**Kick-off: powered multi-grip hand prosthesis, right hand, 300 a year**

Prosthetics clinics order hands from our catalogue and fit them to forearm sockets that they already make. Their clients have lost a hand, and want one that grips in several ways and follows two muscle signals.

**It must do this**
- Power grip, tripod pinch, key grip, hook, and pointing, with enough push to press a switch.
- Close or open any digit in 1 s at 7.4 V.
- Hold 0.5 kg on a fingertip pad and 0.7 kg on the thumb pad. Press 15 N in the key grip.
- Carry a 23 kg bag (225 N) on hooked fingers without current, at worst on two fingers, with the handle 25 mm from the knuckle axis.
- Take 150 N when the wearer leans on the palm.
- Survive a jammed or knocked digit without harm to its drive.
- Turn at the wrist by hand, without end, and hold its angle against 1.5 N m.
- Come off with the other hand alone, but never through a single push or a single twist.

**Limits**
- 380 g; 230 mm from wrist end to fingertip; 80 mm across the knuckles.
- Everyday wear, wiped clean; it need not be waterproof.

**The forearm side is fixed**
- Ring bore 34.2 mm, with its mouth 13 mm above the hand's end face.
- Locking groove 35.2 mm across, centred 7.7 mm above that face.
- Six driving dogs on a 25 mm circle, for 3 mm notches.
- A 7 mm contact post with four contacts: supply of 6 to 8.4 V and up to 4 A, and two muscle signals.

**Cost and shop**
Parts and labour should stay under US$4,000 a hand. We are a small precision workshop with two fitters. No single tool may cost more than a few thousand dollars.

---

## What the grips ask of each joint

1. **Fingertip.** The middle finger is the worst case. Its pad lies 75 mm from the knuckle and 35 mm from the mid joint, which turns 1.11 times as fast as the knuckle when the finger is open. Holding 0.5 kg takes 4.9 N × (75 + 1.11 × 35) mm = 0.56 N m at the knuckle.
2. **Bag.** On two fingers it is 112.5 N × 25 mm = 2.8 N m each, five times as much, and with no current. The drive must lock by itself.
3. **Key grip.** 15 N on the thumb pad, 85 mm from its bend axis, is at most 1.28 N m.

## Where six motors fit

4. **Motors in the palm.** A motor in each finger would leave the palm free. But a 10 mm gearmotor strong enough is 37 to 42 mm long, and the first segments are only 30, 36 and 40 mm. A 31 mm motor gives 0.42 A × 0.132 N m/A × 20 × 0.28 = 0.31 N m at the knuckle, which is too little. So the motors lie behind the knuckles.
5. **Six driven axes.** They are four knuckles, thumb swing and thumb bend. The mid joints follow by a link, since the six motors already weigh 104 g, and four more of even the smallest would add 56 g.
6. **The bend motor stands on the swing axis.** In the thumb it would be swung about as dead weight. On the axis it only turns in place, in a 10.8 mm bore.

## One worm that is also the brake

7. **Worm, not bevels.** A 3:1 bevel pair gives 0.92 × 0.132 × 3 = 0.36 N m rated, and the bag would drive it back. A worm on a 20-tooth wheel gives 0.92 × 0.132 × 20 × 0.28 = 0.68 N m rated and 1.11 N m at the 1.5 A limit.
8. **Lead angle.** Module 0.6 on a 7 mm pitch diameter gives atan(0.6/7) = 4.9°. It locks while friction stays above about 0.08; the grease is chosen for 0.1.
9. **Same worm six times.** One hardened 420 stainless worm, one bronze nut and one thrust bush serve every axis, which serves the cost aim. The worm runs between bronze thrust faces, so finger loads bypass the gearhead.
10. **Thick bronze teeth.** The steel thread is about 0.64 mm thick at the pitch line, so the bronze teeth can be 1.2 mm.

| Axis | Needed, N m | Rated, N m | Peak, N m |
|---|---|---|---|
| Index, middle, ring | 0.56 | 0.68 | 1.11 |
| Little | 0.46 | 0.53 | 1.11 |
| Thumb bend (30 teeth) | 1.28 | 0.80 | 1.66 |
| Thumb swing | positioning | 0.31 | 0.81 |

The key grip is a short squeeze above the rated torque; the worm then holds it with the motor off.

## A fuse in every digit

11. **Brass pins.** Two 2 mm pins at 3.7 mm radius join each finger to its wheel. At about 250 MPa they shear at 2 × 3.14 mm² × 250 MPa × 3.7 mm = 5.8 N m, twice the bag's load. One brass pin in double shear does the same for the thumb's bend.
12. **Slipping cone.** The swing is the thumb's most exposed direction, so it slips and recovers. Disc springs press its wheel on a 10° cone that slips at about 2.5 N m, three times the stall torque.

## A link that pushes as well as pulls

13. **Link, not tendon.** A tendon closes the tip but cannot hold it straight against a switch. A 1 × 2.2 mm strip of 301 spring stainless does both.
14. **Guided against buckling.** When the pins shear, the open middle fingertip sees about 51 N and the link 12.3 times that, 627 N. A slit in the solid middle of the bone leaves at most 15 mm of it free: π² × 193,000 × 0.183 / 15² = 1,550 N. Free over its full 39 mm it would hold only 15% of that.
15. **Wheel beside the link.** The knuckle is 9 mm wide. The link takes a 1.2 mm slit in the middle, and the 3.4 mm wheel lies to one side.

## Metal inside, nylon outside

16. **Frame.** Leaning on the palm gives 150 N × 50 mm over two rails of 3 × 7.8 mm: 123 MPa. Printed nylon fails at less than half of that, so the frame is milled 7075-T6, as are bones and knuckle blocks.
17. **Shells.** Palm, finger shells and cores are printed PA12. Moulds for these shapes would break the tooling limit. Index and ring share one length, so four fingers need three sets.
18. **Grip skin.** Silicone is cast over the cores, 1.5 mm thick on the fingers and 1.2 mm on the thumb, in small moulds.

## A wrist that lets go only on purpose

19. **Balls backed by a sleeve.** Twenty 3.5 mm balls stand out to 35.0 mm in the forearm's 35.2 mm groove. Balls on springs alone could be driven in by the bag. A solid race behind them cannot be moved by their load.
20. **Push, then turn.** A 0.6 mm step blocks a plain twist. A plain push ends after 0.8 mm, with the balls still on the race. Pushed and turned 90°, the collar draws the sleeve down 2.3 mm and stays open.
21. **Detents.** Eight plungers of at least 12 N on 45° flanks at 19.5 mm radius hold 8 × 12 × 19.5 = 1.9 N m, at 18 positions.

## Current and leads

22. A coaxial socket turns round the forearm's post, so no wire twists at the wrist. Each motor has one six-wire plug-in lead; the bend motor's has a slack loop for the swing.
23. All motors at their rated current would draw 4.6 A. The controller keeps the sum under 4 A, so a full-force grip builds up digit by digit.

## How it is made

- Milled 7075-T6: frame, blocks, bones, levers, carrier, swing housing.
- Turned: worms, bushes, shafts, wrist plate, plug body, end ring, lock sleeve, ball cage. Worms, axle sleeves, swing shaft, end ring and lock sleeve are hardened and ground.
- Hobbed phosphor bronze: wheels and sector, throated to wrap the worm.
- Laser-cut: links, gear covers, lock spider, detent ring.
- Bought: gearmotors, coaxial socket, plungers, balls, springs, screws, and all pins but the thumb's brass one.

## How it goes together

1. Build each finger on its knuckle block: link, wheel and cover, bone, axle and drive pins, lever, shell, tip, then worm and motor.
2. Fit socket, plungers and swing drive to the wrist plate, then the frame.
3. Add the wrist plug with its circlip, then the thumb carrier.
4. Fit liner, palm shell and board, then the four finger modules, two screws each.
5. Close the back shell and screw on the thumb.
6. Home every drive on its metal stop.

For service, a finger comes out as a module, and sheared stubs are punched out through holes behind them. At a finger the wheel must come out for that, and at the thumb the lever, so a bonded cover has to be prised off.

## Check against the brief

| Target | Verdict |
|---|---|
| Grips, pointing | To be tested, each called up by the two muscle signals: both are wired to the board, but the control program isn't in the model yet |
| 1 s at 7.4 V | Met unloaded: 90° at 117°/s is 0.77 s; the thumb's bend also takes 0.77 s |
| 0.5 kg on fingertip | Met: 0.68 against 0.56 N m; little finger 0.53 against 0.46 |
| 0.7 kg on thumb pad | Met: 0.80 N m at 85 mm is 9.4 N, against 6.9 N. Sideways on the open thumb it puts 6.9 N × 93 mm = 0.64 N m on the swing, whose worm holds it; the clutch slips at 2.5 N m |
| 15 N key grip | Met at peak current: 1.66 / 0.085 = 19.5 N |
| 23 kg hook | To be tested: the pins have a factor of two; the frame is estimated at 350 MPa against a yield of 503. The worm's lock has the least to spare, friction of 0.1 against 0.08, so the bag must also be shaken as in walking, on run-in worms without current. If a finger creeps open, the worm needs a smaller lead angle, which costs fingertip torque |
| 150 N on palm | To be tested; 123 MPa in the rails |
| Drive survives a jam | To be tested |
| Wrist 1.5 N m | Met by calculation: 1.9 N m |
| Wrist turns without end | Met: no stop, and coaxial contacts |
| Supply up to 4 A | To be tested: it rests on the controller's limit, with a 4 A fuse behind it |
| Everyday wear, wiping | To be tested |
| One-handed release | To be tested |
| 380 g | **Missed: about 434 g estimated**. Will the clinics take 54 g more? If not, it must come out of the whole hand, as frame, knuckle blocks and wrist weigh only about 140 g by their volumes, and the bag and palm loads must be worked out again |
| 230 mm, 80 mm | Met: 207 mm and 73 mm |
| Forearm fit | To be tested on a forearm ring before we promise interchange |
| US$4,000 | Not costed; the shared worm, printed shells and three finger lengths serve it. Before release, parts and labour must be priced, the hob and silicone moulds quoted against the tool limit, and the fitting timed for 300 hands a year with two fitters |

Trade-offs, each still open:
- The metal load path costs the extra mass, if the clinics will take it.
- Knuckles have no boots, so grit can get in. If the wear test shows scored worms or wheels, boots must be drawn.
- If the hob leaves plain helical teeth, they bear on a spot until they bed in. Marking blue must show their contact before they carry the bag.
- With the thumb fully opposed and wide open, its soft sleeve brushes the palm's rim. Either the rim is cut back there, or the controller must keep the thumb out of that corner.

I have drawn neither a flatter worm nor lighter parts in the model below. I hold back its release until the shaken bag has stayed up, until the hand, its tools and its fitting time have been priced and timed as above, and until the clinics have accepted the extra 54 g or it has come out.

design.py (build123d, millimetres) builds the pieces and their assembly, and ends with product, the parts list, where each made piece names the folder of its shop programs. Its other words: bodies: what moves as one, the first standing still; joins: how the copies of a body hold; joints: a tree, each at 0 in the pose drawn; stops: copies that meet at the end of a range; loops: pins that close a linkage; couples: gears, screws, belts and cables; followers: pushed along until they touch; springs: their two ends; order: each copy with the way it comes from, and how far; show: about six seconds of the product at work; stands: false if it is held, hung or bolted down; mounted: what a wall, door or bench holds; part_of: the larger machine; carries: the load of its use; yearly: how many are made in a year; spec: the ratings, loads, sizes and flows of such a product; drives: what moves each axis; tools: tool points with their payload; harnesses: wires and cables with their ends, holds and runs, cut to length. Part 1 of 3:

FILE: design.py
"""Myoelectric multi-grip hand prosthesis, right hand, on a quick-disconnect wrist plug.

Z is the wrist axis, X points to the thumb, the palm faces -Y. Finger pieces are built about their own
joint with X along its axle; thumb pieces about the bend axle; drive pieces about the worm's mesh.
"""

import functools
import math

from build123d import *


# ---------------------------------------------------------------- fits and threads
RUN = 0.03  # play of a running fit, on the diameter
TIGHT = 0.02  # interference of a press fit
BUSH_RUN = 0.07  # play of a thin bush before pressing closes it
K5 = 0.005  # of a ground axle, over its nominal size
BOND = 0.02  # room for retaining compound round a bearing
SLIP = 0.15  # play of a printed pocket, on each side
LEAD_IN = 0.3
PITCH = {1.6: 0.35, 2: 0.4, 3: 0.5, 4: 0.7}  # ISO 261 coarse threads
FINE = 0.5
FREE = {1.6: 1.8, 2: 2.2, 3: 3.2}  # clearance holes, ISO 273
THREAD_DEPTH = {1.6: 3.6, 2: 5.6, 3: 6.5}  # of blind holes
HEAD_ROOM = {1.6: 3.5, 2: 4.2, 3: 6.9}  # counterbores and countersinks

# ---------------------------------------------------------------- wrist
# A sprung sleeve holds the balls out in that groove. Only a push on the collar and then a quarter turn move it far enough to let them sink
FOREARM_BORE, FOREARM_MOUTH, PILOT_PLAY = 34.2, 13, 0.05
RING_D, RING_H = 29.5, 5.1
BARREL_D, BARREL_TOP, RING_THREAD, RING_ROOM, RING_CONE, RING_RELIEF = 32.1, 13.9, 30, 26.5, (4, 6), 1.1  # the end ring runs on under the cage
CAGE_D, CAGE_TOP, CAGE_MOUTH, PLUG_D = FOREARM_BORE - PILOT_PLAY, 11.8, 3.2, 33
DOG_D, DOG_R, DOGS, DOG_DEPTH = 3, 12.5, 6, 3.5  # notches for the forearm's dogs
BALL_D, BALL_Z, BALLS, BALL_TURN = 3.5, 7.7, 20, -91
BALL_HOLE, BALL_DROP, BALL_PLAY, CAGE_GROOVE_D, CAGE_GROOVE_W = 3.6, 0.55, 0.1, 33.3, 3.7
RACE_D, RACE_FOOT, RACE_TOP, SLEEVE_TOP, SLEEVE_BORE, RELEASE = 28, 7.1, 8.7, 10.2, 20, 2.3
BALL_R = (RACE_D + BALL_D) / 2
TIE_R, TIES, TIE_TURN, TIE_D, TIE_HOLE, TIE_L = 11.9, 3, 90, 3, 3.2, 6  # screws and spacers tie the spider to the sleeve
SPOKE_Z, SPOKE_W, SPOKE_T, SPOKE_ROOT, SPOKE_PLAY, SPIDER_D = SLEEVE_TOP + TIE_L, 5.2, 1, 9.9, 0.2, 38
LOCK_SPRING_D, LOCK_SPRING_WIRE, LOCK_SPRING_SEAT, LOCK_SPRING_Z = 4, 0.4, 4.2, 10.8
PLUG_END, PLUG_WAIST, PLUG_FLANGE_T, PLUG_HEAD_T, PLUG_SPIGOT, PLUG_TOP = 4.6, 22, 1, 1.3, 25, 20.4
SPIGOT_D, SPIGOT_END = 16, 0.3
WRIST_BUSH_D, WRIST_BUSH_L, PULL_BUSH_L, WRIST_BUSH_FLANGE, WRIST_BUSH_T = 18, 12, 4, 24, 1
WASHER_D, WASHER_T = 22, 1  # DIN 988
CLIP_T, CLIP_GROOVE, CLIP_SLOT = 1, 15.2, 1.1  # DIN 471
CLIP_Z = PLUG_END - WRIST_BUSH_T - WASHER_T - CLIP_T
PLATE_D, PLATE_BODY, PLATE_LIP, PLATE_UNDER, PLATE_TOP = 48, 45, 1, 21.5, 26
COLLAR_D, COLLAR_BOTTOM, COLLAR_TOP = 52, 15.4, 25.7
COLLAR_WEB, LATCH_H, PUSH = 1.5, 0.6, 0.8  # a straight push ends with the balls still on the flat race
TAB_ARC, TAB_PLAY, ROOF_END, RAMP_END, TWIST = 10, 0.5, 40, 82, 90  # degrees along the collar's track
TRACK_D, STOP_TOP, KEEPER_Z = PLATE_BODY + 4 * SLIP, 23.5, (23, 24.7)
KNURLS, KNURL_ROWS, KNURL_STEP, KNURL_H = 72, 9, 1, 0.55
DETENT_R, DETENTS, DETENT_D, DETENT_T, DETENT_PILOT = 19.5, 18, 2, 1.2, 1
DETENT_RIM, DETENT_HUB, DETENT_ARMS, DETENT_ARM_W = 3.4, 28.4, 6, 3
PLUG_DECK = PLUG_TOP - DETENT_T
PLUNGER_D, PLUNGER_L, PLUNGER_BALL, PLUNGER_OUT = 4, 9, 2.5, 0.8
PLUNGER_TURNS, PLUNGER_NOSE = (60, 80, 100, 120, 240, 260, 280, 300), PLUG_TOP + 0.1
DETENT_BALL_Z = PLUG_TOP - DETENT_D / 2 + PLUNGER_BALL / math.sqrt(2)
DETENT_PRELOAD = DETENT_BALL_Z - PLUNGER_BALL / 2 + PLUNGER_OUT - PLUNGER_NOSE
COAX_D, COAX_HEAD, COAX_HEAD_H, COAX_POST, COAX_ROOF = 11.5, 13, 3, 7, 5
COAX_EAR_R, COAX_EAR_TURNS, COAX_EAR_W, COAX_EAR_T = 9.5, (130, 270), 4.4, 2  # it fits one way only, with its leads toward the board

# ---------------------------------------------------------------- worm drive, the same at all six axes
MODULE, PRESSURE_ANGLE, BACKLASH = 0.6, 20, 0.04
WORM_PD, WORM_HALF, WORM_ROOT_W = 7, 3, 0.7  # a thin steel thread leaves room for thick bronze teeth
WORM_D, WORM_ROOT, WORM_LEAD = WORM_PD + 2 * MODULE, WORM_PD - 2.5 * MODULE, math.pi * MODULE
LEAD_ANGLE = math.degrees(math.atan(MODULE / WORM_PD))  # under 5 degrees: the worm holds a grip without current
FLANK = math.tan(math.radians(PRESSURE_ANGLE))
TOOTH_GAP = WORM_LEAD - WORM_ROOT_W - (WORM_PD - WORM_ROOT) * FLANK + BACKLASH  # of a wheel, on its pitch circle
NOSE_JOURNAL, NOSE_END, DRIVE_JOURNAL, DRIVE_END = 2.5, 5.4, 4, -6.3
TANG_W, TANG_END, TANG_ROOT, TANG_SOCKET_L, TANG_SOCKET_END = 1.5, -3.8, -6.6, 2.6, -3.5
END_PLAY = 0.05
THRUST_FACE = WORM_HALF + END_PLAY
THRUST_D, THRUST_FLANGE, THRUST_SEAT, THRUST_BORE = 5, 5.8, 3.65, NOSE_JOURNAL + TIGHT
CASE_TOP, CASE_FOOT, CASE_R = 6, -9, 5.3  # the metal round a worm
NUT_THREAD, NUT_NECK, NUT_BORE_END, NUT_FLANGE, NUT_FLATS = 9, -5.4, -6, 10.6, 9.5
NUT_TAPPED, NUT_RELIEF, NUT_FACE = -4.2, 1.1, 5
MOTOR_D, MOTOR_FACE, MOTOR_NOSE, MOTOR_NOSE_L, MOTOR_SHAFT = 10, -10, 5.5, 2.4, 2
LONG_MOTOR_L, MOTOR_L, SWING_MOTOR_L, HEAD_L, ENCODER_L = 42, 37, 31, 16, 2
HEAD_RATIO, HEAD_RPM, TORQUE_AN_AMP = 100, 390, 0.132  # at the gearhead's shaft, at 7.4 V; N m
MOTORS = {"Long gearmotor": (LONG_MOTOR_L, 0.92, 1.5, 19), "Short gearmotor": (MOTOR_L, 0.72, 1.5, 16.5), "Swing gearmotor": (SWING_MOTOR_L, 0.42, 1.1, 14)}  # length, rated and chopped amps, grams
MOTOR_OF = {"index": ("Long gearmotor", 1), "middle": ("Long gearmotor", 2), "ring": ("Long gearmotor", 3), "little": ("Short gearmotor", 1), "thumb bend": ("Short gearmotor", 2),
            "thumb swing": ("Swing gearmotor", 1)}
WORM_EFFICIENCY = 0.28  # with thrust face and journals, at the friction of 0.1 that the MoS2 grease gives with which each case is packed
WHEEL_TEETH, SECTOR_TEETH, WHEEL_W, THROAT, TIP_ROOM = 20, 30, 3.4, 0.1, 0.1
THROAT_R = WORM_PD / 2 - MODULE
FINGER_CENTRES = (WORM_PD + MODULE * WHEEL_TEETH) / 2
THUMB_CENTRES = (WORM_PD + MODULE * SECTOR_TEETH) / 2

# ---------------------------------------------------------------- fingers
FINGERS = {"index": (18.8, 127, 1.7, "medium"), "middle": (0.3, 126, -2.9, "long"), "ring": (-17.1, 122, -7.3, "medium"), "little": (-33.6, 117, -12, "short")}  # knuckle x, z, splay, size
FIRST = {"short": 30, "medium": 36, "long": 40}  # knuckle to mid joint
SECOND = {"short": 34, "medium": 38.5, "long": 41}  # mid joint to tip
FINGER_RANGE, MID_RANGE = 90, 100
KNUCKLE_R, KNUCKLE_W, SLIT_W = 7.5, 9, 1.2
SAW_D, SAW_PATH = 16, [(-17, 8), (-6, 8), (-2.5, 9.7)]  # the slit's floor follows a saw
WORM_X = -(SLIT_W + WHEEL_W) / 2 - END_PLAY  # the wheel lies beside the link
WHEEL_ROOM, LINK_ROOM_Z, CASE_FRONT, CASE_CORNER = 13.6, -3.2, 5, 5
COVER_D, COVER_T, COVER_SEAT = 14, 0.3, 14.2
HUB_D = 10.6
LUG_X, LUG_W, LUG_Y, LUG_T, LUG_TOP, LUG_END, LUG_CORNER = 5.2, 4.4, 3, 6.8, -3, -23, 2
LUG_SCREWS = [(LUG_X, -12.5), (LUG_X, -20.5)]
AXLE_D, AXLE_L, PIN_D, PIN_L, CRANK_PIN_L = 3, 12, 2, 4, 5
DOWEL_D = PIN_D + TIGHT / 2  # m6 dowels are pressed into reamed holes
AXLE_SEAT, AXLE_TIGHT, AXLE_NOSE, AXLE_BORE = 5.5, 0.015, 4, AXLE_D + 0.02  # the axle slides into a hardened sleeve
MID_SCREW_HEAD, MID_SCREW_HEAD_H, MID_SCREW_THREAD_L, MID_NUT_FLATS, MID_NUT_H = 3.5, 1.5, 2, 3.2, 1.3
SHEAR_PIN_R, SHEAR_PIN_TURN, SHEAR_PIN_L, PUNCH_HOLE = 3.7, 54, 5, 1.8  # the brass pins of a wheel or sector shear at 5.8 N m, before its teeth yield
KNUCKLE_BUSH_D, KNUCKLE_BUSH_FLANGE = 4, 5
MID_BUSH_D, MID_BUSH_FLANGE, MID_BUSH_T, MID_BUSH_SUNK = 3, 3.6, 0.5, 0.3
FIXED_CRANK, TIP_CRANK = (2.6, 3.9), (-3.3, 2.8)  # the link's pins, from knuckle and mid joint
LINK_T = 1
LINK_W, LINK_EYES = 2.2, (3.8, 3.4)
BONE_DEPTH, BONE_WALL, BONE_ROOT_GAP, BONE_END_GAP, BONE_FORK, BONE_END_R = 8.8, 1, 9.2, 5, 7.8, 2.6
DRIVE_CHEEK, DRIVE_CHEEK_TOP, BONE_FOOT, BONE_FOOT_R = 1.8, 5.5, 5.2, (2.3, 6.5)  # the cheek that the wheel is pinned to
BONE_END_W = BONE_END_GAP + 2 * BONE_WALL
BONE_WEB, BONE_NECK, FORK_R, WEB_NOTCH_W, WEB_NOTCH_L = 1, 24, 1.6, 1.5, 2
BRIDGE_T, BRIDGE_SPAN = 2.6, (8.8, 15)  # the web is thick at the root, so that the bone does not twist
GUIDE_END, GUIDE_TOP, GUIDE_R = 12, 2.8, 2.2  # the link's guide runs from the bridge to this far below the mid joint
WINDOW_W, WINDOW_L, WEB_END = 4.9, 10, 9  # below the mid joint; the web's bright end stands over the window's sill
BACK_WINDOW_L = 2
CHEEK_R, BALL_END_R, SOCKET_R, SKIRT_Z, SEAM_Z = 6.4, 5.55, 6.15, 2.4, 10.7
LEVER_W, LEVER_FRONT, LEVER_HUB, LEVER_SHOULDER = 4.5, 5, 2.6, 6.1
LEVER_SLIT = 7.15
TIP_TANG, TIP_TANG_END, TIP_SCREW_Z, TIP_SCREW_SEAT = 4.4, 19, 8.5, 3.9
TIP_SKIN = 1.5


def finger_rows(length):
    """z, half width, half depth, half of the flat, and the corner where facet and side meet."""
    return [(-7, 7.3, 7.6, 4.9, (7.1, 5.7)), (0, 7.5, 7.6, 4.9, (7.3, 5.7)), (7, 7.25, 7.3, 4.2, (7.05, 5.7)), ((length - 3) / 2, 6.6, 6.8, 3.5, (6.25, 5.2)),
            (length - WINDOW_L, 6.2, 6.2, 2.8, (5.6, 4.1)), (length - 5, 6, 5.8, 2.2, (5.2, 3.4)), (length, 5.85, 5.7, 2, (5, 2.95))]


def tip_rows(length):
    """z, front, back, half width, fullness. The outer joint is a fixed, slight bend."""
    return [(0, -6.5, 6.5, 6.2, 2.2), (10, -6.4, 6.3, 6.1, 2.2), (0.45 * length, -6.5, 5.9, 6, 2.2), (0.68 * length, -7, 4.5, 5.7, 2.2), (length - 6, -7.4, 3.1, 5.4, 2.2),
            (length - 3, -7.2, 1.8, 4.8, 2.1), (length - 1, -6, 0, 3.2, 2), (length, -3.9, -2.5, 0.7, 2)]


# ---------------------------------------------------------------- thumb
SWING_AXIS, BEND_Z, SWING_POSE = (16, -5.5), 61.5, 55
SWING_RANGE, BEND_RANGE = (-37, 31), (-12, 48)
THUMB_ROWS = [(-5, -8.4, 8.5, 8.6, 3.2), (0, -10.2, 11, 9.3, 3.2), (4, -13, 12.3, 9.7, 2.9), (8, -15.9, 12.6, 10.1, 2.6), (14, -20.7, 8.7, 10.4, 2.4), (20, -24.7, 2, 10.3, 2.3),
              (27, -29.3, -5.7, 10.1, 2.3), (33, -33.4, -11.3, 9.9, 2.3), (38, -35.8, -15.3, 9.5, 2.3), (45, -37.7, -19.5, 8.9, 2.2), (55, -39.6, -24.1, 8, 2.2), (62.5, -41.3, -27.2, 7.3, 2.2),
              (68, -42.3, -29, 6.9, 2.2), (74, -42.7, -30.7, 6.3, 2.2), (78.5, -42.8, -32.3, 5.8, 2.1), (83.3, -43.4, -34.8, 4.8, 2.1), (86, -43.7, -36.9, 3.9, 2), (88.3, -43.7, -39.3, 2.5, 2),
              (89.3, -42.6, -41.4, 0.6, 2)]  # z, back, pad side, half width, fullness
THUMB_LEAN, THUMB_KNEE = 7, 8  # from this height it leans across the palm, so that it meets both index and middle finger
THUMB_SKIN, HOOD_GAP, HOOD_R, HOOD_ROOF, THUMB_HOLLOW = 1.2, 13.6, 7.9, 11, 17.5
HOOD_LUG, THUMB_SCREW_SEAT = 3.6, 7.9
DOME_R, DOME_EDGE, DOME_W = 7.5, 5.6, 13
CARRIER_W, CARRIER_GAP, CARRIER_CHEEK, CARRIER_FACE, CARRIER_FOOT = 11, 6.6, 4.6, 7.2, -12.5
CARRIER_KNEE, CARRIER_WINDOW, CARRIER_WINDOW_W, CARRIER_WINDOW_L = (3.5, -9.5), 9.3, 3.8, 15.6
THUMB_LEVER_W, THUMB_HUB_R, THUMB_TANG, THUMB_TANG_L, THUMB_TANG_LEAN = 6, 5.5, 5, 24, 45
SECTOR_SPAN, SECTOR_PIN, SECTOR_PIN_D = (-66, 30), (0, SHEAR_PIN_R), PIN_D + TIGHT
STOP_PIN, STOP_LOBE_R, STOP_WALL_H = (6.1, 2.8), 7, 2  # the stops that bend and swing home on
THUMB_AXLE_D, THUMB_BUSH_D, THUMB_BUSH_FLANGE = 3.5, 5, 6.5
SWING_BEARING, SHOULDER = (5, 11, 5), 1.5  # journal, seat and room of the swing bush
CARRIER_BOSS, CARRIER_LIFT = 6.8, 0.15  # the carrier's boss clears the swing bush
PIVOT_D, FOOT_BUSH_D, FOOT_BUSH_L, FOOT_BUSH_T = 4, 6, 3.5, 1.5
SWING_MESH_Z, SWING_TOP, SWING_ROOF = 41, 7.7, 1.9  # heights count from the mesh
SHAFT_BODY, SHAFT_TOP, CROSS_PIN_Z, CROSS_PIN_L = 6.5, 14.2, 11.3, 10
CONE_D, CONE_ANGLE, CONE_END, CLUTCH_HUB_END = 8, 10, -2.4, -2.7  # the swing wheel slips on its cone at 2.5 N m, three times the stall torque
CLUTCH_THREAD, CLUTCH_PITCH, CLUTCH_NUT_FLATS, CLUTCH_NUT_H, SHIM_D, SHIM_T = 6, 0.75, 10, 3, 12, 0.5
DISC_D, DISC_BORE, DISC_T, DISC_CONE, DISC_SQUEEZE = 12.5, 6.2, 0.7, 0.3, 0.18  # DIN 2093 A; two nested pairs press with 1070 N
BEARING_TOP = SWING_ROOF + SWING_BEARING[2]
CARRIER_PINS = [STOP_PIN, (THUMB_CENTRES, SWING_MESH_Z + CROSS_PIN_Z - BEND_Z)]
HOUSING_R, HOUSING_EAR, HOUSING_SCREWS = 7.5, 3, [(-9.2, -4.8), (-4.3, 10.5)]

# ---------------------------------------------------------------- palm
PALM_ROWS = [(24, -26, 26, -26, 26, 2), (26, -26, 26, -26, 26, 2), (31, -26.1, 25.9, -25.2, 25.3, 2.03), (37, -27.2, 25.9, -23.6, 24.3, 2.15), (45, -30, 26.2, -21.2, 22.8, 2.35),
             (57, -34.3, 27.3, -18.3, 21, 2.7), (69, -37.5, 28.8, -16.8, 19.5, 3.1), (80, -39.5, 29.8, -16.2, 18.4, 3.4), (90, -40.8, 30.2, -15.9, 18, 3.7),
             (102, -42, 30.2, -15.5, 17.7, 4.2), (111, -42.9, 29.8, -14.3, 17.6, 4.7), (120, -43, 29.3, -10.6, 17.3, 5), (129, -43, 28.4, -4.5, 17, 5)]  # z, x0, x1, front, back, fullness
PALM_CROWN = [(-45, 114), (-26.9, 120.8), (-9, 125.6), (9.4, 127.2), (31, 125.4)]  # the top edge follows the knuckles
PALM_HOLLOW = (-6, 82, 15, 26, 2.2)  # x, z, spread in x and z, depth
MOUND_AT, MOUND_R, MOUND_BLEND = (18.5, -9.5, 63.3), 17, 11  # the ball of the thumb
SOCKET_BORE, RIM_WAY, RIM_OUT = 16.1, (57, 30), 3.2  # way: degrees from +X toward the palm side, degrees up
BEAD_D, BEAD_WAY = 1.8, [(134, 19.3, -0.6), (150, 17.8, -0.1), (165, 17, 0.1), (180, 16.8, -0.4), (195, 17.1, -1.8), (209, 17.1, -2.8), (222, 16.9, -1.6), (236, 16.7, -0.2), (253, 16.5, -0.1),
                         (270, 16.5, -0.1), (287, 16.6, -0.1), (303, 16.9, -0.2), (317, 17.1, -1.4), (329, 17.1, -5.3)]  # the rim's bead: degrees round the rim, radius, height
HEEL_EDGE = 0.5  # the shell is eased where it meets the collar
SCOOP_ROWS = [(53.5, 14.5, -19, 14, -12, 17, -7, 24, -7, 30, -11), (57, 8.2, -20, 10, -12, 17, -5, 25, -1, 33, -1), (62, 6.6, -19.5, 8, -11, 17, -4, 25, 1, 33.5, 0.5),
              (68, 5.6, -18, 7, -10, 17, -4, 24, 2, 33, 1), (74, 5.2, -16, 8, -9, 16, -4.5, 22.5, 2, 32, 1.2), (79, 5.5, -15.2, 10, -10, 17.5, -7.5, 22.5, 0.5, 30.5, 1.2),
              (85, 6.7, -14.8, 12, -12, 20, -11.2, 24.4, -3, 30, 0.4), (91, 8.8, -14.8, 14, -12.6, 20, -11.5, 25.5, -7, 29.7, -2.5), (97, 11.3, -14.9, 15, -13.3, 19.5, -12.2, 24, -10.5, 28, -11.3),
              (102, 13.4, -15.1, 15.8, -14.1, 18.5, -13.6, 21.5, -13.4, 25.5, -14.3), (107, 14, -17, 16, -16, 18.5, -15.5, 21.5, -15.9, 25, -16.8)]  # z, five (x, y) across the scoop
WALL, LINER_WALL, PARTING, MOTOR_ROOM, TUBE_FOOT = 1.3, 1.1, 2.8, 10.8, 72
NOTCH_W, NOTCH_FLOOR, NOTCH_R = 15.6, -7.8, 3.8
LINER_BOX = ((1, 24), (46.5, 86))  # x and z of the socket's rear wall

# ---------------------------------------------------------------- frame and board
FRAME_BACK, FRAME_WEB, FRAME_RIB, FRAME_LEG, RAIL_W, LEG_W, BAR_W, BOSS_D = 3.8, -0.2, -4, -12, 3, 4.5, 8, 5.4
LEG_TOP, MOTOR_BED, LEG_R = 55, -1.3, 5
BAR_RISE, BAR_INSET, BAR_ROOT_R = 3, 1, 3  # between middle and index seat the bar passes above the end of the bend motor
RAILS = [[(-18.5, 30), (-18.5, 62), (-22.3, 91), (-23.5, 101)], [(-10, 32), (0.3, 55), (0.3, 108)]]
LEGS = [[(-17.75, 30), (-17.75, 62)], [(-10, 32), (-0.8, 52.5)]]
FOOT_X, FOOT_TOP, FOOT_SCREWS = (-20, -6.8), 34.5, [(-12.5, 0.5), (-17, -7.8), (-10, -9)]
FOOT_DOWELS, DOWEL_L = [(-8.8, -4), (-18, -3)], 6
PALM_SCREWS = [(-17, 104.2), (24.6, 98.5), (-10, 58)]
LINER_SCREWS = [(-1, 56), (-1, 69)]
STANDOFFS, STANDOFF_L = [(-22.9, 91), (7.7, 95)], 10
HEEL_SCREWS = [(-17, 30.3), (17, 30.3)]  # into the frame's foot and the swing housing
BOARD_SCREWS, SPACER_L, BOARD_T = [(-18.5, 49.3), (18, 49.3)], 7, 1.2
FRAME_BLIND, FRAME_THROUGH = [BOARD_SCREWS[0], HEEL_SCREWS[0], LINER_SCREWS[0]], [*STANDOFFS, LINER_SCREWS[1]]  # M2
BOARD_Y = FRAME_BACK + SPACER_L
BOARD_OUTLINE = [(-19, 34.5), (18, 34.5), (21.5, 42), (21.5, 59), (-28, 59), (-28, 53), (-22, 39)]
BUTTON_AT, BUTTON_D, BUTTON_FOOT, BUTTON_TOP = (0, 48.5), 7, 14.3, 22.4
BUTTON_FLANGE, BUTTON_RIM, BUTTON_WEB_D, BUTTON_WEB = BUTTON_TOP - BUTTON_FOOT - 4, 11.6, 9.6, 0.5
BUTTON_RIM_T, BUTTON_GROOVE, BUTTON_LIP = 1.2, 1, 0.7  # the groove squeezes the rim by a sixth
COVER_LAND = 1  # under a cover screw's head
MOTOR_PLUGS = {"index": ("J2", 16.3), "middle": ("J3", 6.3), "ring": ("J4", -11), "little": ("J5", -22), "thumb bend": ("J6", -11), "thumb swing": ("J7", -22)}  # x along the top edge
HOUSING_BACK = SWING_AXIS[1] + FINGER_CENTRES + CASE_R

# ---------------------------------------------------------------- leads
LEADS = {"wrist": 12, "index": 17, "middle": 17, "ring": 12, "little": 13, "thumb swing": 33, "thumb bend": 61, "tie": 29}  # free lengths
SWING_LEAD_WAY = [[-25, 0, 60], [-23, 4, 66]]
BEND_LEAD_WAY, BEND_LEAD_TIE = [[10, -6, 114.5], [1, -7.5, 106], [-11, -4, 94]], [-18.3, -1, 82]  # a loop that leaves along the swing axis

UP = (Align.CENTER, Align.CENTER, Align.MIN)
CUT = Mode.SUBTRACT


# ================================================================ sketch planes and common features
def at_x(x):
    """Sketches read (y, z); lengths run to +X."""
    return Plane.YZ.offset(x)


def at_y(y):
    """Sketches read (x, z); lengths run to -Y, the palm side."""
    return Plane.XZ.offset(-y)


def at_z(z):
    return Plane.XY.offset(z)


def polar(r, degrees):
    return r * math.cos(math.radians(degrees)), r * math.sin(math.radians(degrees))


def corners(u0, u1, v0, v1):
    return [(u0, v0), (u1, v0), (u1, v1), (u0, v1)]


def prism(plane, outline, length, radius=0, mode=Mode.ADD):
    with BuildSketch(plane) as face:
        Polygon(*outline, align=None)
        if radius:
            fillet(face.vertices(), radius)
    extrude(face.sketch, length, dir=plane.z_dir, mode=mode)


def bosses(plane, spots, d, length, mode=Mode.ADD):
    with BuildSketch(plane) as face:
        with Locations(*spots):
            Circle(d / 2)
    extrude(face.sketch, length, dir=plane.z_dir, mode=mode)


def holes(plane, spots, d, depth):
    bosses(plane, spots, d, depth, CUT)


def tapped(plane, spots, m, way=1):
    """Blind threads, drilled two pitches deeper."""
    holes(plane, spots, m, way * THREAD_DEPTH[m])
    holes(plane, spots, m - PITCH[m], way * (THREAD_DEPTH[m] + 2 * PITCH[m]))


def seats(plane, spots, d, depth):
    """Holes with a lead-in, for pins and bushes; they run against the plane's normal."""
    with Locations(plane), Locations(*spots):
        CounterSinkHole(d / 2, d / 2 + LEAD_IN, depth, 90)


def turned(profile, mode=Mode.ADD):
    """Revolves (diameter, z) corners about Z."""
    with BuildSketch(Plane.XZ) as face:
        Polygon(*[(d / 2, z) for d, z in profile], align=None)
    revolve(face.sketch, Axis.Z, mode=mode)


def grooved(d, z0, z1):
    turned(corners(d, d + 20, z0, z1), CUT)


def arc(profile, start, end, mode=Mode.ADD):
    """Revolves (diameter, z) corners about Z, from one angle to another."""
    with BuildSketch(Plane.XZ.rotated((0, 0, start))) as face:
        Polygon(*[(d / 2, z) for d, z in profile], align=None)
    revolve(face.sketch, Axis.Z, end - start, mode=mode)


def strip(path, width):
    """A band with round ends along a path."""
    with BuildSketch() as band:
        for a, b in zip(path, path[1:]):
            SlotCenterPoint(((a[0] + b[0]) / 2, (a[1] + b[1]) / 2), b, width)
    return band.sketch


def between(rows, at):
    """The row at a place, on curves through the given rows that never overshoot them."""
    k = max(0, min(len(rows) - 2, sum(row[0] <= at for row in rows) - 1))
    rates = [[(v - u) / (rows[i + 1][0] - rows[i][0]) for u, v in zip(rows[i], rows[i + 1])] for i in (max(k - 1, 0), k, min(k + 1, len(rows) - 2))]
    slopes = [[2 * p * q / (p + q) if p * q > 0 else 0 for p, q in zip(a, b)] for a, b in zip(rates, rates[1:])]
    h = rows[k + 1][0] - rows[k][0]
    t = (at - rows[k][0]) / h
    return [(1 + 2 * t) * (1 - t) ** 2 * a + t * (1 - t) ** 2 * h * p + t * t * (3 - 2 * t) * b + t * t * (t - 1) * h * q for a, b, p, q in zip(rows[k], rows[k + 1], *slopes)][1:]


def hoop(points):
    return Wire([Edge.make_spline([Vector(p) for p in points], periodic=True, parameters=list(range(len(points) + 1)))])


def thumb_middle(z):
    return -max(z - THUMB_KNEE, 0) * math.tan(math.radians(THUMB_LEAN))


def digit(rows, sections=26, middle=lambda z: 0, points=20):
    """A smooth finger or thumb along Z through rows (z, y0, y1, half width, fullness); middle gives its x."""
    run = [0]
    for a, b in zip(rows, rows[1:]):
        run.append(run[-1] + math.dist(a[:4], b[:4]) ** 0.7)
    hoops = []
    for k in range(sections):
        z, y0, y1, half, n = between([(s, *row) for s, row in zip(run, rows)], run[-1] * k / (sections - 1))
        unit = [polar((abs(c) ** n + abs(s) ** n) ** (-1 / n), a) for a in (360 * i / points for i in range(points)) for c, s in [polar(1, a)]]
        hoops.append(hoop([(middle(z) + half * u, (y0 + y1) / 2 + (y1 - y0) / 2 * v, z) for u, v in unit]))
    return Solid.make_loft(hoops)


def under(rows, skin):
    """The rows of what lies under a skin."""
    return [(z, y0 + skin, y1 - skin, half - skin, n) for z, y0, y1, half, n in rows]


# ================================================================ places
def knuckle_at(finger):
    x, z, splay, _ = FINGERS[finger]
    return Pos(x, 0, z) * Rot(0, splay, 0)


def mid_at(finger):
    return knuckle_at(finger) * Pos(0, 0, FIRST[FINGERS[finger][3]])


def thumb_at(swing=0):
    return Pos(*SWING_AXIS, BEND_Z) * Rot(0, 0, 90 - SWING_POSE - swing) * Pos(0, -THUMB_CENTRES, 0)


def on(place, x=0, y=0, z=0):
    return (place * Pos(x, y, z)).position


def way(round_z, up):
    level, z = polar(1, up)
    return Vector(*polar(level, -round_z), z)


THUMB = thumb_at()
RIM = Plane(Vector(MOUND_AT) + way(*RIM_WAY) * RIM_OUT, x_dir=way(RIM_WAY[0] - 90, 0), z_dir=way(*RIM_WAY))
SWING = Pos(*SWING_AXIS, SWING_MESH_Z)
DRIVES = {**{finger: knuckle_at(finger) * Pos(WORM_X, FINGER_CENTRES, 0) for finger in FINGERS},
          "thumb bend": THUMB * Pos(0, THUMB_CENTRES, 0) * Rot(0, 180, 0), "thumb swing": SWING * Pos(0, FINGER_CENTRES, 0) * Rot(0, 90, 0)}
SHEAR_PINS = [polar(SHEAR_PIN_R, SHEAR_PIN_TURN + turn) for turn in (0, 180)]  # under teeth that never come into mesh
TO_X, FROM_X, TO_Y, DOWN = Rot(0, 90, 0), Rot(0, -90, 0), Rot(-90, 0, 0), Rot(180, 0, 0)  # turn a piece's Z to +X, -X, +Y, -Z


# ================================================================ palm
def palm_level(x, y, z, row):
    """How far a point lies outside the palm's skin: a full oval, hollowed in front, blended into the ball of the thumb."""
    def oval(x, y):
        x0, x1, _, back, n = row
        mid = min(3, max(0, (z - PLATE_TOP) / 15))
        depth = back - mid
        if y < mid:
            hx, hz, sx, sz, deep = PALM_HOLLOW
            drop = (PALM_CROWN[-2][1] - between(PALM_CROWN, min(max(x, PALM_CROWN[0][0]), 0))[0]) * min(1, max(0, (z - 70) / 35))
            depth = mid - between(PALM_ROWS, min(z + drop, PALM_ROWS[-1][0]))[2] - deep * math.exp(-((x - hx) / sx) ** 2 - ((z - hz) / sz) ** 2)
            n = 2 + (n - 2) * (0.8 + x / 120)  # the little finger's edge is rounder
        return (abs((2 * x - x0 - x1) / (x1 - x0)) ** n + abs((y - mid) / depth) ** n) ** (1 / n) - 1

    here, step = oval(x, y), 0.01
    palm = here * step / math.hypot(oval(x + step, y) - here, oval(x, y + step) - here)
    mound = math.dist((x, y, z), MOUND_AT) - MOUND_R
    blend = MOUND_BLEND * (1.3 - 0.7 * math.tanh((z - MOUND_AT[2] + 8) / 12))  # fuller toward the wrist
    return min(palm, mound) - max(blend - abs(palm - mound), 0) ** 3 / (6 * blend**2)


@functools.cache
def palm_body(inset, sections=30, points=48):
    """The palm's skin, or the room that lies a wall's thickness inside it."""
    hoops = []
    for k in range(sections):
        z = PALM_ROWS[0][0] + (PALM_ROWS[-1][0] - PALM_ROWS[0][0]) * k / (sections - 1)
        row, ring = between(PALM_ROWS, z), []
        for i in range(points):
            u, v = polar(1, 90 + 360 * i / points)
            spot = lambda t: ((row[0] + row[1]) / 2 + t * u * (row[1] - row[0]) / 2, 2 + t * v * (row[3] - row[2]) / 2, z)
            low, high = 0.5, 2
            for _ in range(14):
                t = (low + high) / 2
                low, high = (t, high) if palm_level(*spot(t), row) < -inset else (low, t)
            ring.append(spot(t))
        hoops.append(hoop(ring))
    with BuildPart() as body:
        with BuildSketch(at_y(40)):
            with BuildLine():
                crown = Spline(*[(x, z - inset) for x, z in PALM_CROWN])
                Polyline(crown @ 1, (45, 100), (45, PLATE_TOP - inset), (-50, PLATE_TOP - inset), crown @ 0)
            make_face()
        extrude(amount=80)
        add(Solid.make_loft(hoops), mode=Mode.INTERSECT)
    return body.part


@functools.cache
def thumb_recess(grow, sections=22):
    """The ball socket that the thumb swings in, and the scoop above it; grown, they give their wall."""
    hoops = []
    for k in range(sections):
        z = SCOOP_ROWS[0][0] + (SCOOP_ROWS[-1][0] - SCOOP_ROWS[0][0]) * k / (sections - 1)
        row = between(SCOOP_ROWS, z)
        ring = [Vector(x, y, z + grow * (2 * k / (sections - 1) - 1)) for x, y in zip(row[::2], row[1::2])]
        ring += [ring[-1] + Vector(7, -2), ring[2] + Vector(17, -21), ring[0] + Vector(0, -7)]
        hoops.append(hoop([p + (ring[i - 1] - ring[(i + 1) % len(ring)]).cross(Vector(0, 0, 1)).normalized() * 1.2 * grow for i, p in enumerate(ring)]))
    with BuildPart() as recess:
        with Locations(Plane(MOUND_AT, x_dir=way(*RIM_WAY), z_dir=way(RIM_WAY[0], RIM_WAY[1] + 90))):
            Sphere(SOCKET_BORE + grow)
        add(Solid.make_loft(hoops))
        bosses(at_z(TUBE_FOOT), [SWING_AXIS], MOTOR_ROOM + 2 * LINER_WALL, LINER_BOX[1][1] - TUBE_FOOT, Mode.ADD if grow else CUT)  # a tube hides the bend motor
        if grow:  # a skirt round the swing housing closes the socket's floor
            bosses(at_z(SWING_MESH_Z + CASE_R + 0.4), [SWING_AXIS], 2 * (HOUSING_R + grow) + 0.8, 9.2)
    return recess.part


@functools.cache
def palm_casing():
    """Palm shell, socket liner and back shell before they are parted."""
    heel_seats = list(zip(HEEL_SCREWS, (FRAME_BACK, HOUSING_BACK)))
    with BuildPart() as room:
        add(palm_body(WALL))
        add(thumb_recess(LINER_WALL), mode=CUT)
        for finger in FINGERS:
            prism(Plane(knuckle_at(finger) * at_y(PARTING - 0.8).location), corners(-10.5, 10.5, NOTCH_FLOOR - WALL, 10), 30, mode=CUT)
        holes(at_y(FRAME_WEB), PALM_SCREWS, BOSS_D + 0.6, 30)  # pillars for the inserts
        holes(at_y(FRAME_BACK + STANDOFF_L), STANDOFFS, BOSS_D + 1, -10)
        for spot, seat in heel_seats:
            holes(at_y(seat), [spot], BOSS_D + 1, -25)
        holes(at_y(BUTTON_FOOT + BUTTON_FLANGE - 2 * BUTTON_GROOVE), [BUTTON_AT], BUTTON_RIM + 2 * LINER_WALL, -10)
    with BuildPart() as mouth:  # leaves the socket's lip
        bosses(RIM, [(0, 0)], 46, 20)
        split(bisect_by=at_z(TUBE_FOOT - 3), keep=Keep.BOTTOM)
    with BuildPart() as casing:
        add(palm_body(0))
        add(thumb_recess(0), mode=CUT)
        add(mouth.part, mode=CUT)
        add(room.part, mode=CUT)
        turned([(COLLAR_D - 4 * HEEL_EDGE, PLATE_TOP - 1), (COLLAR_D + 2 * HEEL_EDGE, PLATE_TOP - 1), (COLLAR_D + 2 * HEEL_EDGE, PLATE_TOP + 2)], CUT)
        holes(at_z(SWING_MESH_Z), [SWING_AXIS], 2 * HOUSING_R + 0.8, 14)
        holes(at_z(BEND_Z), [SWING_AXIS], MOTOR_ROOM, MOTOR_L - MOTOR_FACE + 1)
        for finger in FINGERS:
            place = knuckle_at(finger)
            prism(Plane(place * at_y(KNUCKLE_R + 0.3).location), corners(-NOTCH_W / 2, NOTCH_W / 2, NOTCH_FLOOR, 15), 30, NOTCH_R, CUT)
            case = corners(WORM_X - CASE_R - 0.3, KNUCKLE_W / 2 + 0.3, -3, FINGER_CENTRES + CASE_R + 0.3)
            prism(Plane(place * at_z(NOTCH_FLOOR + 1).location), case, 15, CASE_CORNER + 0.3, CUT)
        for spot, seat in heel_seats + [(spot, FRAME_BACK + STANDOFF_L) for spot in STANDOFFS]:
            holes(at_y(seat), [spot], FREE[2] + 0.2, -25)
            holes(at_y(seat + (2 if spot in HEEL_SCREWS else COVER_LAND)), [spot], HEAD_ROOM[2] + 0.2, -25)
        holes(at_y(BOARD_Y), [BUTTON_AT], BUTTON_D + 0.6, -20)
        holes(at_y(BUTTON_FOOT + BUTTON_FLANGE), [BUTTON_AT], BUTTON_RIM - 2 * BUTTON_LIP, 3)
        holes(at_y(BUTTON_FOOT + BUTTON_FLANGE), [BUTTON_AT], BUTTON_RIM, BUTTON_GROOVE)
    return casing.part


def socket_rear(x0, x1, back, foot=0):
    with BuildPart() as zone:
        prism(at_y(back), corners(x0, x1, foot, LINER_BOX[1][1]), back - SWING_AXIS[1])
    return zone.part


def make_palm_shell():
    with BuildPart() as shell:
        add(palm_casing())
        with BuildLine():
            bead = Spline(*[RIM.from_local_coords((*polar(r, turn), height)) for turn, r, height in BEAD_WAY])
        with BuildSketch(bead ^ 0):
            Circle(BEAD_D / 2)
        sweep()
        prism(at_y(PARTING), corners(-50, 50, 0, 140), -40, mode=CUT)
        add(socket_rear(-2, 50, 10), mode=CUT)
        holes(at_y(FRAME_WEB), PALM_SCREWS, 3, 5)  # for heat-set inserts
    return shell.part


def make_back_shell():
    with BuildPart() as zone:
        prism(at_y(PARTING), corners(-50, 50, 0, 140), -40)
        add(socket_rear(-2, 50, 10))
        add(socket_rear(-2, LINER_BOX[0][1], 9, LINER_BOX[1][0]), mode=CUT)
    with BuildPart() as shell:
        add(palm_casing())
        add(zone.part, mode=Mode.INTERSECT)
    return shell.part


def make_socket_liner():
    with BuildPart() as liner:
        add(thumb_recess(LINER_WALL))
        add(socket_rear(LINER_BOX[0][0], LINER_BOX[0][1] - 0.2, 9, LINER_BOX[1][0]), mode=Mode.INTERSECT)
        for x, z in LINER_SCREWS:
            prism(at_y(FRAME_BACK), corners(x - 2.7, SWING_AXIS[0], z - 2.7, z + 2.7), -2, 2)
        bosses(at_y(BOARD_Y), BOARD_SCREWS[1:], BOSS_D + 0.4, 7.4)
        prism(at_y(BOARD_Y - 3), corners(BOARD_SCREWS[1][0] - 2, BOARD_SCREWS[1][0] + 2, BOARD_SCREWS[1][1], BEND_Z), 4.4)
        add(thumb_recess(0), mode=CUT)
        holes(at_z(SWING_MESH_Z), [SWING_AXIS], 2 * HOUSING_R + 0.8, 14)
        holes(at_z(BEND_Z), [SWING_AXIS], MOTOR_ROOM, MOTOR_L)
        holes(at_y(FRAME_BACK), LINER_SCREWS, FREE[2] + 0.2, -2)
        holes(at_y(BOARD_Y), BOARD_SCREWS[1:], 3, 6)
    return liner.part


def make_button():
    """Clear silicone, which leads the status light out. The rim snaps into the shell's groove like a grommet; the web seals, and returns the key."""
    rim, web = BUTTON_FLANGE, BUTTON_FLANGE - BUTTON_RIM_T
    with BuildPart() as button:
        turned([(0, 0), (3.6, 0), (5, web), (BUTTON_RIM, web), (BUTTON_RIM, rim), (BUTTON_WEB_D + 0.2, rim), (BUTTON_WEB_D, web + BUTTON_WEB), (BUTTON_D, web + BUTTON_WEB),
                (BUTTON_D - 0.1, rim + 4), (0, rim + 4)])
        fillet(button.edges().sort_by(Axis.Z)[-1], 0.8)
    return button.part


def lug_pocket(finger):
    """The seat of a knuckle block's lug, on the frame's back."""
    with BuildSketch() as pocket:
        Polygon(*corners(LUG_X - LUG_W / 2 - RUN, LUG_X + LUG_W / 2 + RUN, LUG_END - RUN, CASE_FOOT + 2.5), align=None)
        fillet(pocket.vertices(), 1.6)
    return Plane(knuckle_at(finger) * at_y(FRAME_BACK).location) * pocket.sketch

def make_frame():
    seats = [on(knuckle_at(finger), LUG_X, 0, (LUG_SCREWS[0][1] + LUG_SCREWS[1][1]) / 2) for finger in FINGERS]
    bar = [(seats[0].X - BAR_INSET, seats[0].Z + BAR_RISE), (seats[1].X + BAR_INSET, seats[1].Z + BAR_RISE), *[(seat.X, seat.Z) for seat in seats[2:]]]
    with BuildSketch() as rails:
        for rail, leg in zip(RAILS, LEGS):
            add(strip(rail, RAIL_W))
            add(strip(leg, LEG_W))
        Polygon(*corners(*FOOT_X, PLATE_TOP, FOOT_TOP), align=None)
        with Locations(BOARD_SCREWS[0], STANDOFFS[0], *LINER_SCREWS):
            Circle(BOSS_D / 2)
    with BuildSketch() as web:
        add(rails.sketch)
        add(strip(bar, BAR_W))
        add(strip([(RAILS[0][1][0] + 1, PALM_SCREWS[2][1]), (-1, PALM_SCREWS[2][1])], RAIL_W))
        add(strip([STANDOFFS[1], (2, STANDOFFS[1][1]), (2, seats[1].Z)], BOSS_D))
        add(strip([STANDOFFS[0], (seats[3].X, seats[3].Z)], BOSS_D))
        add(strip([PALM_SCREWS[1], (seats[0].X, seats[0].Z)], BOSS_D + 1))
        with Locations(*PALM_SCREWS):
            Circle(BOSS_D / 2 + 0.5)
        for x, z, splay, _ in FINGERS.values():
            with Locations(Pos(x, z) * Rot(0, 0, -splay) * Pos(LUG_X, LUG_END - 1.5)):
                RectangleRounded(LUG_W + 2.6, CASE_FOOT - LUG_END + 1, 1, align=(Align.CENTER, Align.MIN))
        fillet(web.vertices().sort_by_distance((bar[1][0], bar[1][1] - BAR_W / 2))[0], BAR_ROOT_R)
    with BuildPart() as frame:
        extrude(at_y(FRAME_BACK) * rails.sketch, FRAME_BACK - FRAME_LEG)
        prism(at_x(-40), corners(-30, FRAME_RIB, LEG_TOP, 140), 80, LEG_R, CUT)
        extrude(at_y(FRAME_BACK) * web.sketch, FRAME_BACK - FRAME_WEB)
        prism(at_x(-40), corners(MOTOR_BED, 20, SWING_MESH_Z - MOTOR_ROOM / 2, SWING_MESH_Z + MOTOR_ROOM / 2), 80, LEG_R, CUT)  # the swing motor lies across the legs
        for finger in FINGERS:
            extrude(lug_pocket(finger), FRAME_BACK - LUG_Y, dir=(0, -1, 0), mode=CUT)
            holes(Plane(knuckle_at(finger) * at_y(FRAME_BACK).location), LUG_SCREWS, 2, 10)
        holes(at_y(FRAME_BACK), FRAME_THROUGH, 2, 15)
        tapped(at_y(FRAME_BACK), FRAME_BLIND, 2)
        holes(at_y(FRAME_BACK), PALM_SCREWS, FREE[2], 10)
        holes(at_y(FRAME_BACK), PALM_SCREWS, HEAD_ROOM[2], 2)
        tapped(at_z(PLATE_TOP), FOOT_SCREWS, 3)
        with Locations(*[Pos(*spot, PLATE_TOP) * DOWN for spot in FOOT_DOWELS]):
            CounterSinkHole((PIN_D + RUN) / 2, PIN_D / 2 + LEAD_IN, DOWEL_L / 2 + 1, 90)
    return frame.part


def make_main_board():
    with BuildPart() as board:
        prism(at_z(0), [(-x, z) for x, z in BOARD_OUTLINE], BOARD_T)
        holes(at_z(0), [(-x, z) for x, z in BOARD_SCREWS], FREE[2], BOARD_T)
    return board.part


# ================================================================ wrist
PLUG_RELIEF = (RING_THREAD - 0.7, BARREL_TOP - RING_RELIEF, BARREL_TOP)  # diameter, from, to
PLUG_NECK = (PLUG_WAIST, BARREL_TOP + PLUG_FLANGE_T, PLUG_DECK - PLUG_HEAD_T)
PLUG_OUTSIDE = [(SLEEVE_BORE - 0.7, PLUG_END), (SLEEVE_BORE - 0.1, PLUG_END + LEAD_IN), (SLEEVE_BORE - 0.1, SLEEVE_TOP), (RING_THREAD - 0.8, SLEEVE_TOP), (RING_THREAD, SLEEVE_TOP + 0.4),
                (RING_THREAD, BARREL_TOP), (PLUG_D, BARREL_TOP)]
PLUG_HEAD = [(PLUG_SPIGOT - 0.4, PLUG_TOP), (PLUG_SPIGOT, PLUG_TOP - 0.2), (PLUG_SPIGOT, PLUG_DECK), (PLUG_D, PLUG_DECK)]
PLUG_BORE = [(WRIST_BUSH_D + 2 * LEAD_IN, PLUG_TOP), (WRIST_BUSH_D, PLUG_TOP - LEAD_IN), (WRIST_BUSH_D, PLUG_END)]
RING_OUTSIDE = [(RING_D - 2 * LEAD_IN, 0), (RING_D, LEAD_IN), (RING_D, RING_H), (BARREL_D - 0.4, RING_H), (BARREL_D, RING_H + 0.2), (BARREL_D, CAGE_TOP), (CAGE_D, CAGE_TOP),
                (CAGE_D, FOREARM_MOUTH), (PLUG_D, BARREL_TOP)]
CAGE_OUTSIDE = [(CAGE_D - 2 * LEAD_IN, RING_H), (CAGE_D, RING_H + LEAD_IN), (CAGE_D, CAGE_TOP)]
CAGE_BORE = BARREL_D + 2 * BOND
CAGE_GROOVE = (CAGE_GROOVE_D, BALL_Z - CAGE_GROOVE_W / 2, BALL_Z + CAGE_GROOVE_W / 2)
RING_BORE, RING_TAPPED = [(RING_THREAD - FINE, RING_CONE[1]), (RING_ROOM, RING_CONE[0]), (RING_ROOM, 0)], SLEEVE_TOP - FINE
SLEEVE_OUTSIDE = [(RACE_D - 2 * BALL_DROP, SLEEVE_TOP), (RACE_D - 2 * BALL_DROP, RACE_TOP + BALL_DROP), (RACE_D, RACE_TOP), (RACE_D, RACE_FOOT + 0.4), (RACE_D - 0.8, RACE_FOOT)]
PLATE_SPIGOT = [(SPIGOT_D - 2 * RUN - 2 * LEAD_IN, SPIGOT_END), (SPIGOT_D - 2 * RUN, SPIGOT_END + LEAD_IN), (SPIGOT_D - 2 * RUN, PLATE_UNDER), (PLATE_BODY - 2 * LEAD_IN, PLATE_UNDER),
                (PLATE_BODY, PLATE_UNDER + LEAD_IN), (PLATE_BODY, PLATE_TOP - PLATE_LIP), (PLATE_D, PLATE_TOP - PLATE_LIP), (PLATE_D, PLATE_TOP)]
PLATE_GROOVE = (CLIP_GROOVE, CLIP_Z, CLIP_Z + CLIP_SLOT)
BALL_TURNS = [BALL_TURN + 360 * k / BALLS for k in range(BALLS)]
TIE_SPOTS = [polar(TIE_R, TIE_TURN + 360 * k / TIES) for k in range(TIES)]
TRACK_STOP = (TWIST + TAB_ARC / 2 + TAB_PLAY, 360 / TIES - TAB_ARC / 2 - TAB_PLAY)  # a wall between two tracks ends the turn both ways
COAX_SCREWS = [polar(COAX_EAR_R, turn) for turn in COAX_EAR_TURNS]


def spokes(play=0):
    """The spider's spokes in plan; with play, their slots in the plug."""
    with BuildSketch() as plan:
        with PolarLocations(SPOKE_ROOT - play, TIES, TIE_TURN):
            RectangleRounded(10, SPOKE_W + 2 * play, 1.4 + play, align=(Align.MIN, Align.CENTER))
    return plan.sketch


def make_plug_body():
    with BuildPart() as plug:
        turned([*PLUG_OUTSIDE, *PLUG_HEAD[::-1], *PLUG_BORE])
        grooved(*PLUG_RELIEF)
        grooved(*PLUG_NECK)
        extrude(at_z(SPOKE_Z - RELEASE) * spokes(SPOKE_PLAY), 10, mode=CUT)  # the slots' floors end the spider's stroke
        holes(at_z(LOCK_SPRING_Z), TIE_SPOTS, LOCK_SPRING_SEAT, 10)
        holes(at_z(SLEEVE_TOP), TIE_SPOTS, TIE_HOLE, 10)
    return plug.part


def make_detent_ring():
    """The hardened track of the wrist's plungers. Its keys lie in the plug's slots, under the bush's flange; its tabs run in the collar's tracks."""
    with BuildSketch() as windows:
        Circle(DETENT_R - DETENT_RIM / 2)
        Circle(DETENT_HUB / 2, mode=CUT)
        with PolarLocations(PLUG_D / 2, DETENT_ARMS, TIE_TURN + 180 / DETENT_ARMS):
            Rectangle(10, DETENT_ARM_W, mode=CUT)
        fillet(windows.vertices(), 1)
    with BuildPart() as ring:
        with BuildSketch():
            with PolarLocations(0, TIES, TIE_TURN):
                Polygon((0, 0), polar(COLLAR_D, -TAB_ARC / 2), polar(COLLAR_D, TAB_ARC / 2), align=None)
            Circle(PLATE_D / 2, mode=Mode.INTERSECT)
            Circle(DETENT_R + DETENT_RIM / 2)
            Circle(PLUG_SPIGOT / 2 + 0.1, mode=CUT)
            add(spokes(SPOKE_PLAY / 2))
            add(windows.sketch, mode=CUT)
        extrude(amount=DETENT_T)
        with Locations((0, 0, DETENT_T)), PolarLocations(DETENT_R, DETENTS):
            CounterSinkHole(DETENT_PILOT / 2, DETENT_D / 2, DETENT_T, 90)
    return ring.part


def make_lock_spider():
    """Carries the collar on the lock springs, and passes its stroke to the sleeve."""
    with BuildPart() as spider:
        with BuildSketch():
            Circle(SPIDER_D / 2)
            Circle(PLUG_D / 2 + 2 * SLIP, mode=CUT)
            add(spokes())
            Circle(SPIDER_D / 2, mode=Mode.INTERSECT)
        extrude(amount=SPOKE_T)
        holes(at_z(0), TIE_SPOTS, FREE[1.6], SPOKE_T)
    return spider.part


def make_end_ring():
    """The hardened barrel that carries the locking balls, and with them the whole hand. Its notches take the wrist's torque, and the spanner."""
    with BuildPart() as ring:
        turned([*RING_OUTSIDE, (RING_THREAD, BARREL_TOP), (RING_THREAD, RING_TAPPED), (RING_THREAD - FINE, RING_TAPPED), *RING_BORE])
        with PolarLocations(DOG_R, DOGS):
            Cylinder(DOG_D / 2, DOG_DEPTH, align=UP, mode=CUT)
        with Locations((0, 0, BALL_Z)), PolarLocations(BALL_R, BALLS, BALL_TURN):
            Cylinder(BALL_HOLE / 2, 5, rotation=(0, 90, 0), mode=CUT)
    return ring.part


def make_lock_sleeve():
    """Its race holds the balls out, and no load on them can move it; its ramp drives them out again when the collar is turned back."""
    with BuildPart() as sleeve:
        turned([*SLEEVE_OUTSIDE, (SLEEVE_BORE, RACE_FOOT), (SLEEVE_BORE, SLEEVE_TOP - LEAD_IN), (SLEEVE_BORE + 2 * LEAD_IN, SLEEVE_TOP)])
        holes(at_z(RACE_FOOT), TIE_SPOTS, 1.6, 10)
    return sleeve.part


def make_ball_cage():
    """With the end ring's land it pilots the hand in the forearm's bore, and it keeps the balls in while the hand is off."""
    with BuildPart() as cage:
        turned([(CAGE_BORE, RING_H), *CAGE_OUTSIDE, (CAGE_BORE + 2 * LEAD_IN, CAGE_TOP), (CAGE_BORE, CAGE_TOP - LEAD_IN)])
        turned(corners(0, *CAGE_GROOVE), CUT)
        with Locations((0, 0, BALL_Z)), PolarLocations(BALL_R, BALLS, BALL_TURN):
            Cylinder(CAGE_MOUTH / 2, 5, rotation=(0, 90, 0), mode=CUT)
    return cage.part


def plate_screws():
    return FOOT_SCREWS + [(SWING_AXIS[0] + x, SWING_AXIS[1] + y) for x, y in HOUSING_SCREWS]


def plunger_spots():
    return [polar(DETENT_R, turn) for turn in PLUNGER_TURNS]


def make_wrist_plate():
    with BuildPart() as plate:
        turned([(COAX_D, SPIGOT_END), *PLATE_SPIGOT, (COAX_D + 2 * LEAD_IN, PLATE_TOP), (COAX_D, PLATE_TOP - LEAD_IN)])
        grooved(*PLATE_GROOVE)
        holes(at_z(PLATE_UNDER), COAX_SCREWS, 2, 5)
        with Locations(*[Pos(*spot, PLATE_UNDER) * DOWN for spot in plate_screws()]):
            CounterSinkHole(FREE[3] / 2, HEAD_ROOM[3] / 2, PLATE_TOP - PLATE_UNDER, 90)
        holes(at_z(PLATE_UNDER), plunger_spots(), PLUNGER_D, 5)
        seats(at_z(PLATE_TOP), FOOT_DOWELS, PIN_D, PLATE_TOP - PLATE_UNDER)
        seats(at_z(PLATE_TOP), [SWING_AXIS], FOOT_BUSH_D, PLATE_TOP - PLATE_UNDER)
    return plate.part


def collar_track():
    """The way of one tab of the detent ring, which lies at 0 degrees while the hand is locked.

    The step stops a plain turn. Pushed and turned, the collar is drawn down by the ramp, and stays open on the flat behind it.
    """
    rim, wall, half = 2 * DETENT_R + DETENT_RIM + 4 * SLIP, PLATE_D + 1.5, TAB_ARC / 2 + TAB_PLAY
    web, step, flat, ramp = SPOKE_Z + SPOKE_T + COLLAR_WEB / 2, PLUG_DECK + LATCH_H, PLUG_DECK + RELEASE, ROOF_END + TAB_ARC
    with BuildPart() as track:
        for part in (0, 0.5, 1):
            with BuildSketch(Plane.XZ.rotated((0, 0, ramp + part * (RAMP_END - ramp)))):
                Polygon(*corners(TRACK_D / 2, wall / 2, web, step + part * (flat - step)), align=None)
        loft()
        arc(corners(rim, wall, web, PLUG_DECK), -half, half + TAB_PLAY)
        arc(corners(rim, wall, web, step), half + TAB_PLAY, ramp)
        arc(corners(TRACK_D, wall, web, flat), RAMP_END, TWIST + half)
        arc(corners(TRACK_D, wall, web, STOP_TOP), *TRACK_STOP)
    return track.part


def make_collar_keeper():
    """Bonded into the collar, notched over its stops. Its lugs land on the detent ring's tabs when the locked collar is pushed."""
    bore, outside = TRACK_D, PLATE_D + 3 * SLIP
    with BuildPart() as keeper:
        turned(corners(bore, outside, *KEEPER_Z))
        for tab in (TIE_TURN + 360 * k / TIES for k in range(TIES)):
            arc(corners(bore - 1, outside + 1, 0, STOP_TOP), tab + TRACK_STOP[0] - TAB_PLAY, tab + TRACK_STOP[1] + TAB_PLAY, CUT)
            arc(corners(bore, outside, PLUG_TOP + PUSH, KEEPER_Z[0]), tab - TAB_ARC / 2, tab + ROOF_END)
    return keeper.part


def make_collar():
    root = COLLAR_D / 2 - KNURL_H
    wide, high = 0.49 * math.tau * root / KNURLS, 0.98 * KNURL_STEP
    with BuildPart() as diamond:
        for x, size in ((root - 0.04, 1), (COLLAR_D / 2, 0.3)):
            with BuildSketch(at_x(x)):
                Polygon((wide * size, 0), (0, high * size), (-wide * size, 0), (0, -high * size), align=None)
        loft(ruled=True)
    middle, track = (COLLAR_BOTTOM + COLLAR_TOP) / 2, collar_track()
    with BuildPart() as collar:
        turned(corners(PLATE_D + 4 * SLIP, 2 * root, COLLAR_BOTTOM, COLLAR_TOP))
        turned(corners(PLUG_D + 4 * SLIP, 2 * root, SPOKE_Z + SPOKE_T, SPOKE_Z + SPOKE_T + COLLAR_WEB))
        with PolarLocations(0, TIES, TIE_TURN):
            add(track)
        with Locations(*[Pos(0, 0, middle + (row - KNURL_ROWS // 2) * KNURL_STEP) * Rot(0, 0, (k + row % 2 / 2 + 0.25) * 360 / KNURLS) for row in range(KNURL_ROWS) for k in range(KNURLS)]):
            add(diamond.part, clean=False)
    return collar.part


# ================================================================ worm drive
THRUST_OUTSIDE = [(THRUST_D - 0.3, CASE_TOP), (THRUST_D + TIGHT, CASE_TOP - LEAD_IN), (THRUST_D + TIGHT, THRUST_SEAT), (THRUST_FLANGE, THRUST_SEAT), (THRUST_FLANGE, THRUST_FACE)]
NUT_GROOVE = (NUT_THREAD - 0.7, CASE_FOOT, CASE_FOOT + NUT_RELIEF)
NUT_OUTSIDE = [(NUT_FACE, -THRUST_FACE), (THRUST_FLANGE, -THRUST_FACE - 0.4), (THRUST_FLANGE, NUT_NECK), (NUT_GROOVE[0], NUT_NECK), (NUT_THREAD, NUT_NECK - 0.35), (NUT_THREAD, CASE_FOOT),
               (NUT_FLANGE, CASE_FOOT), (NUT_FLANGE, MOTOR_FACE)]
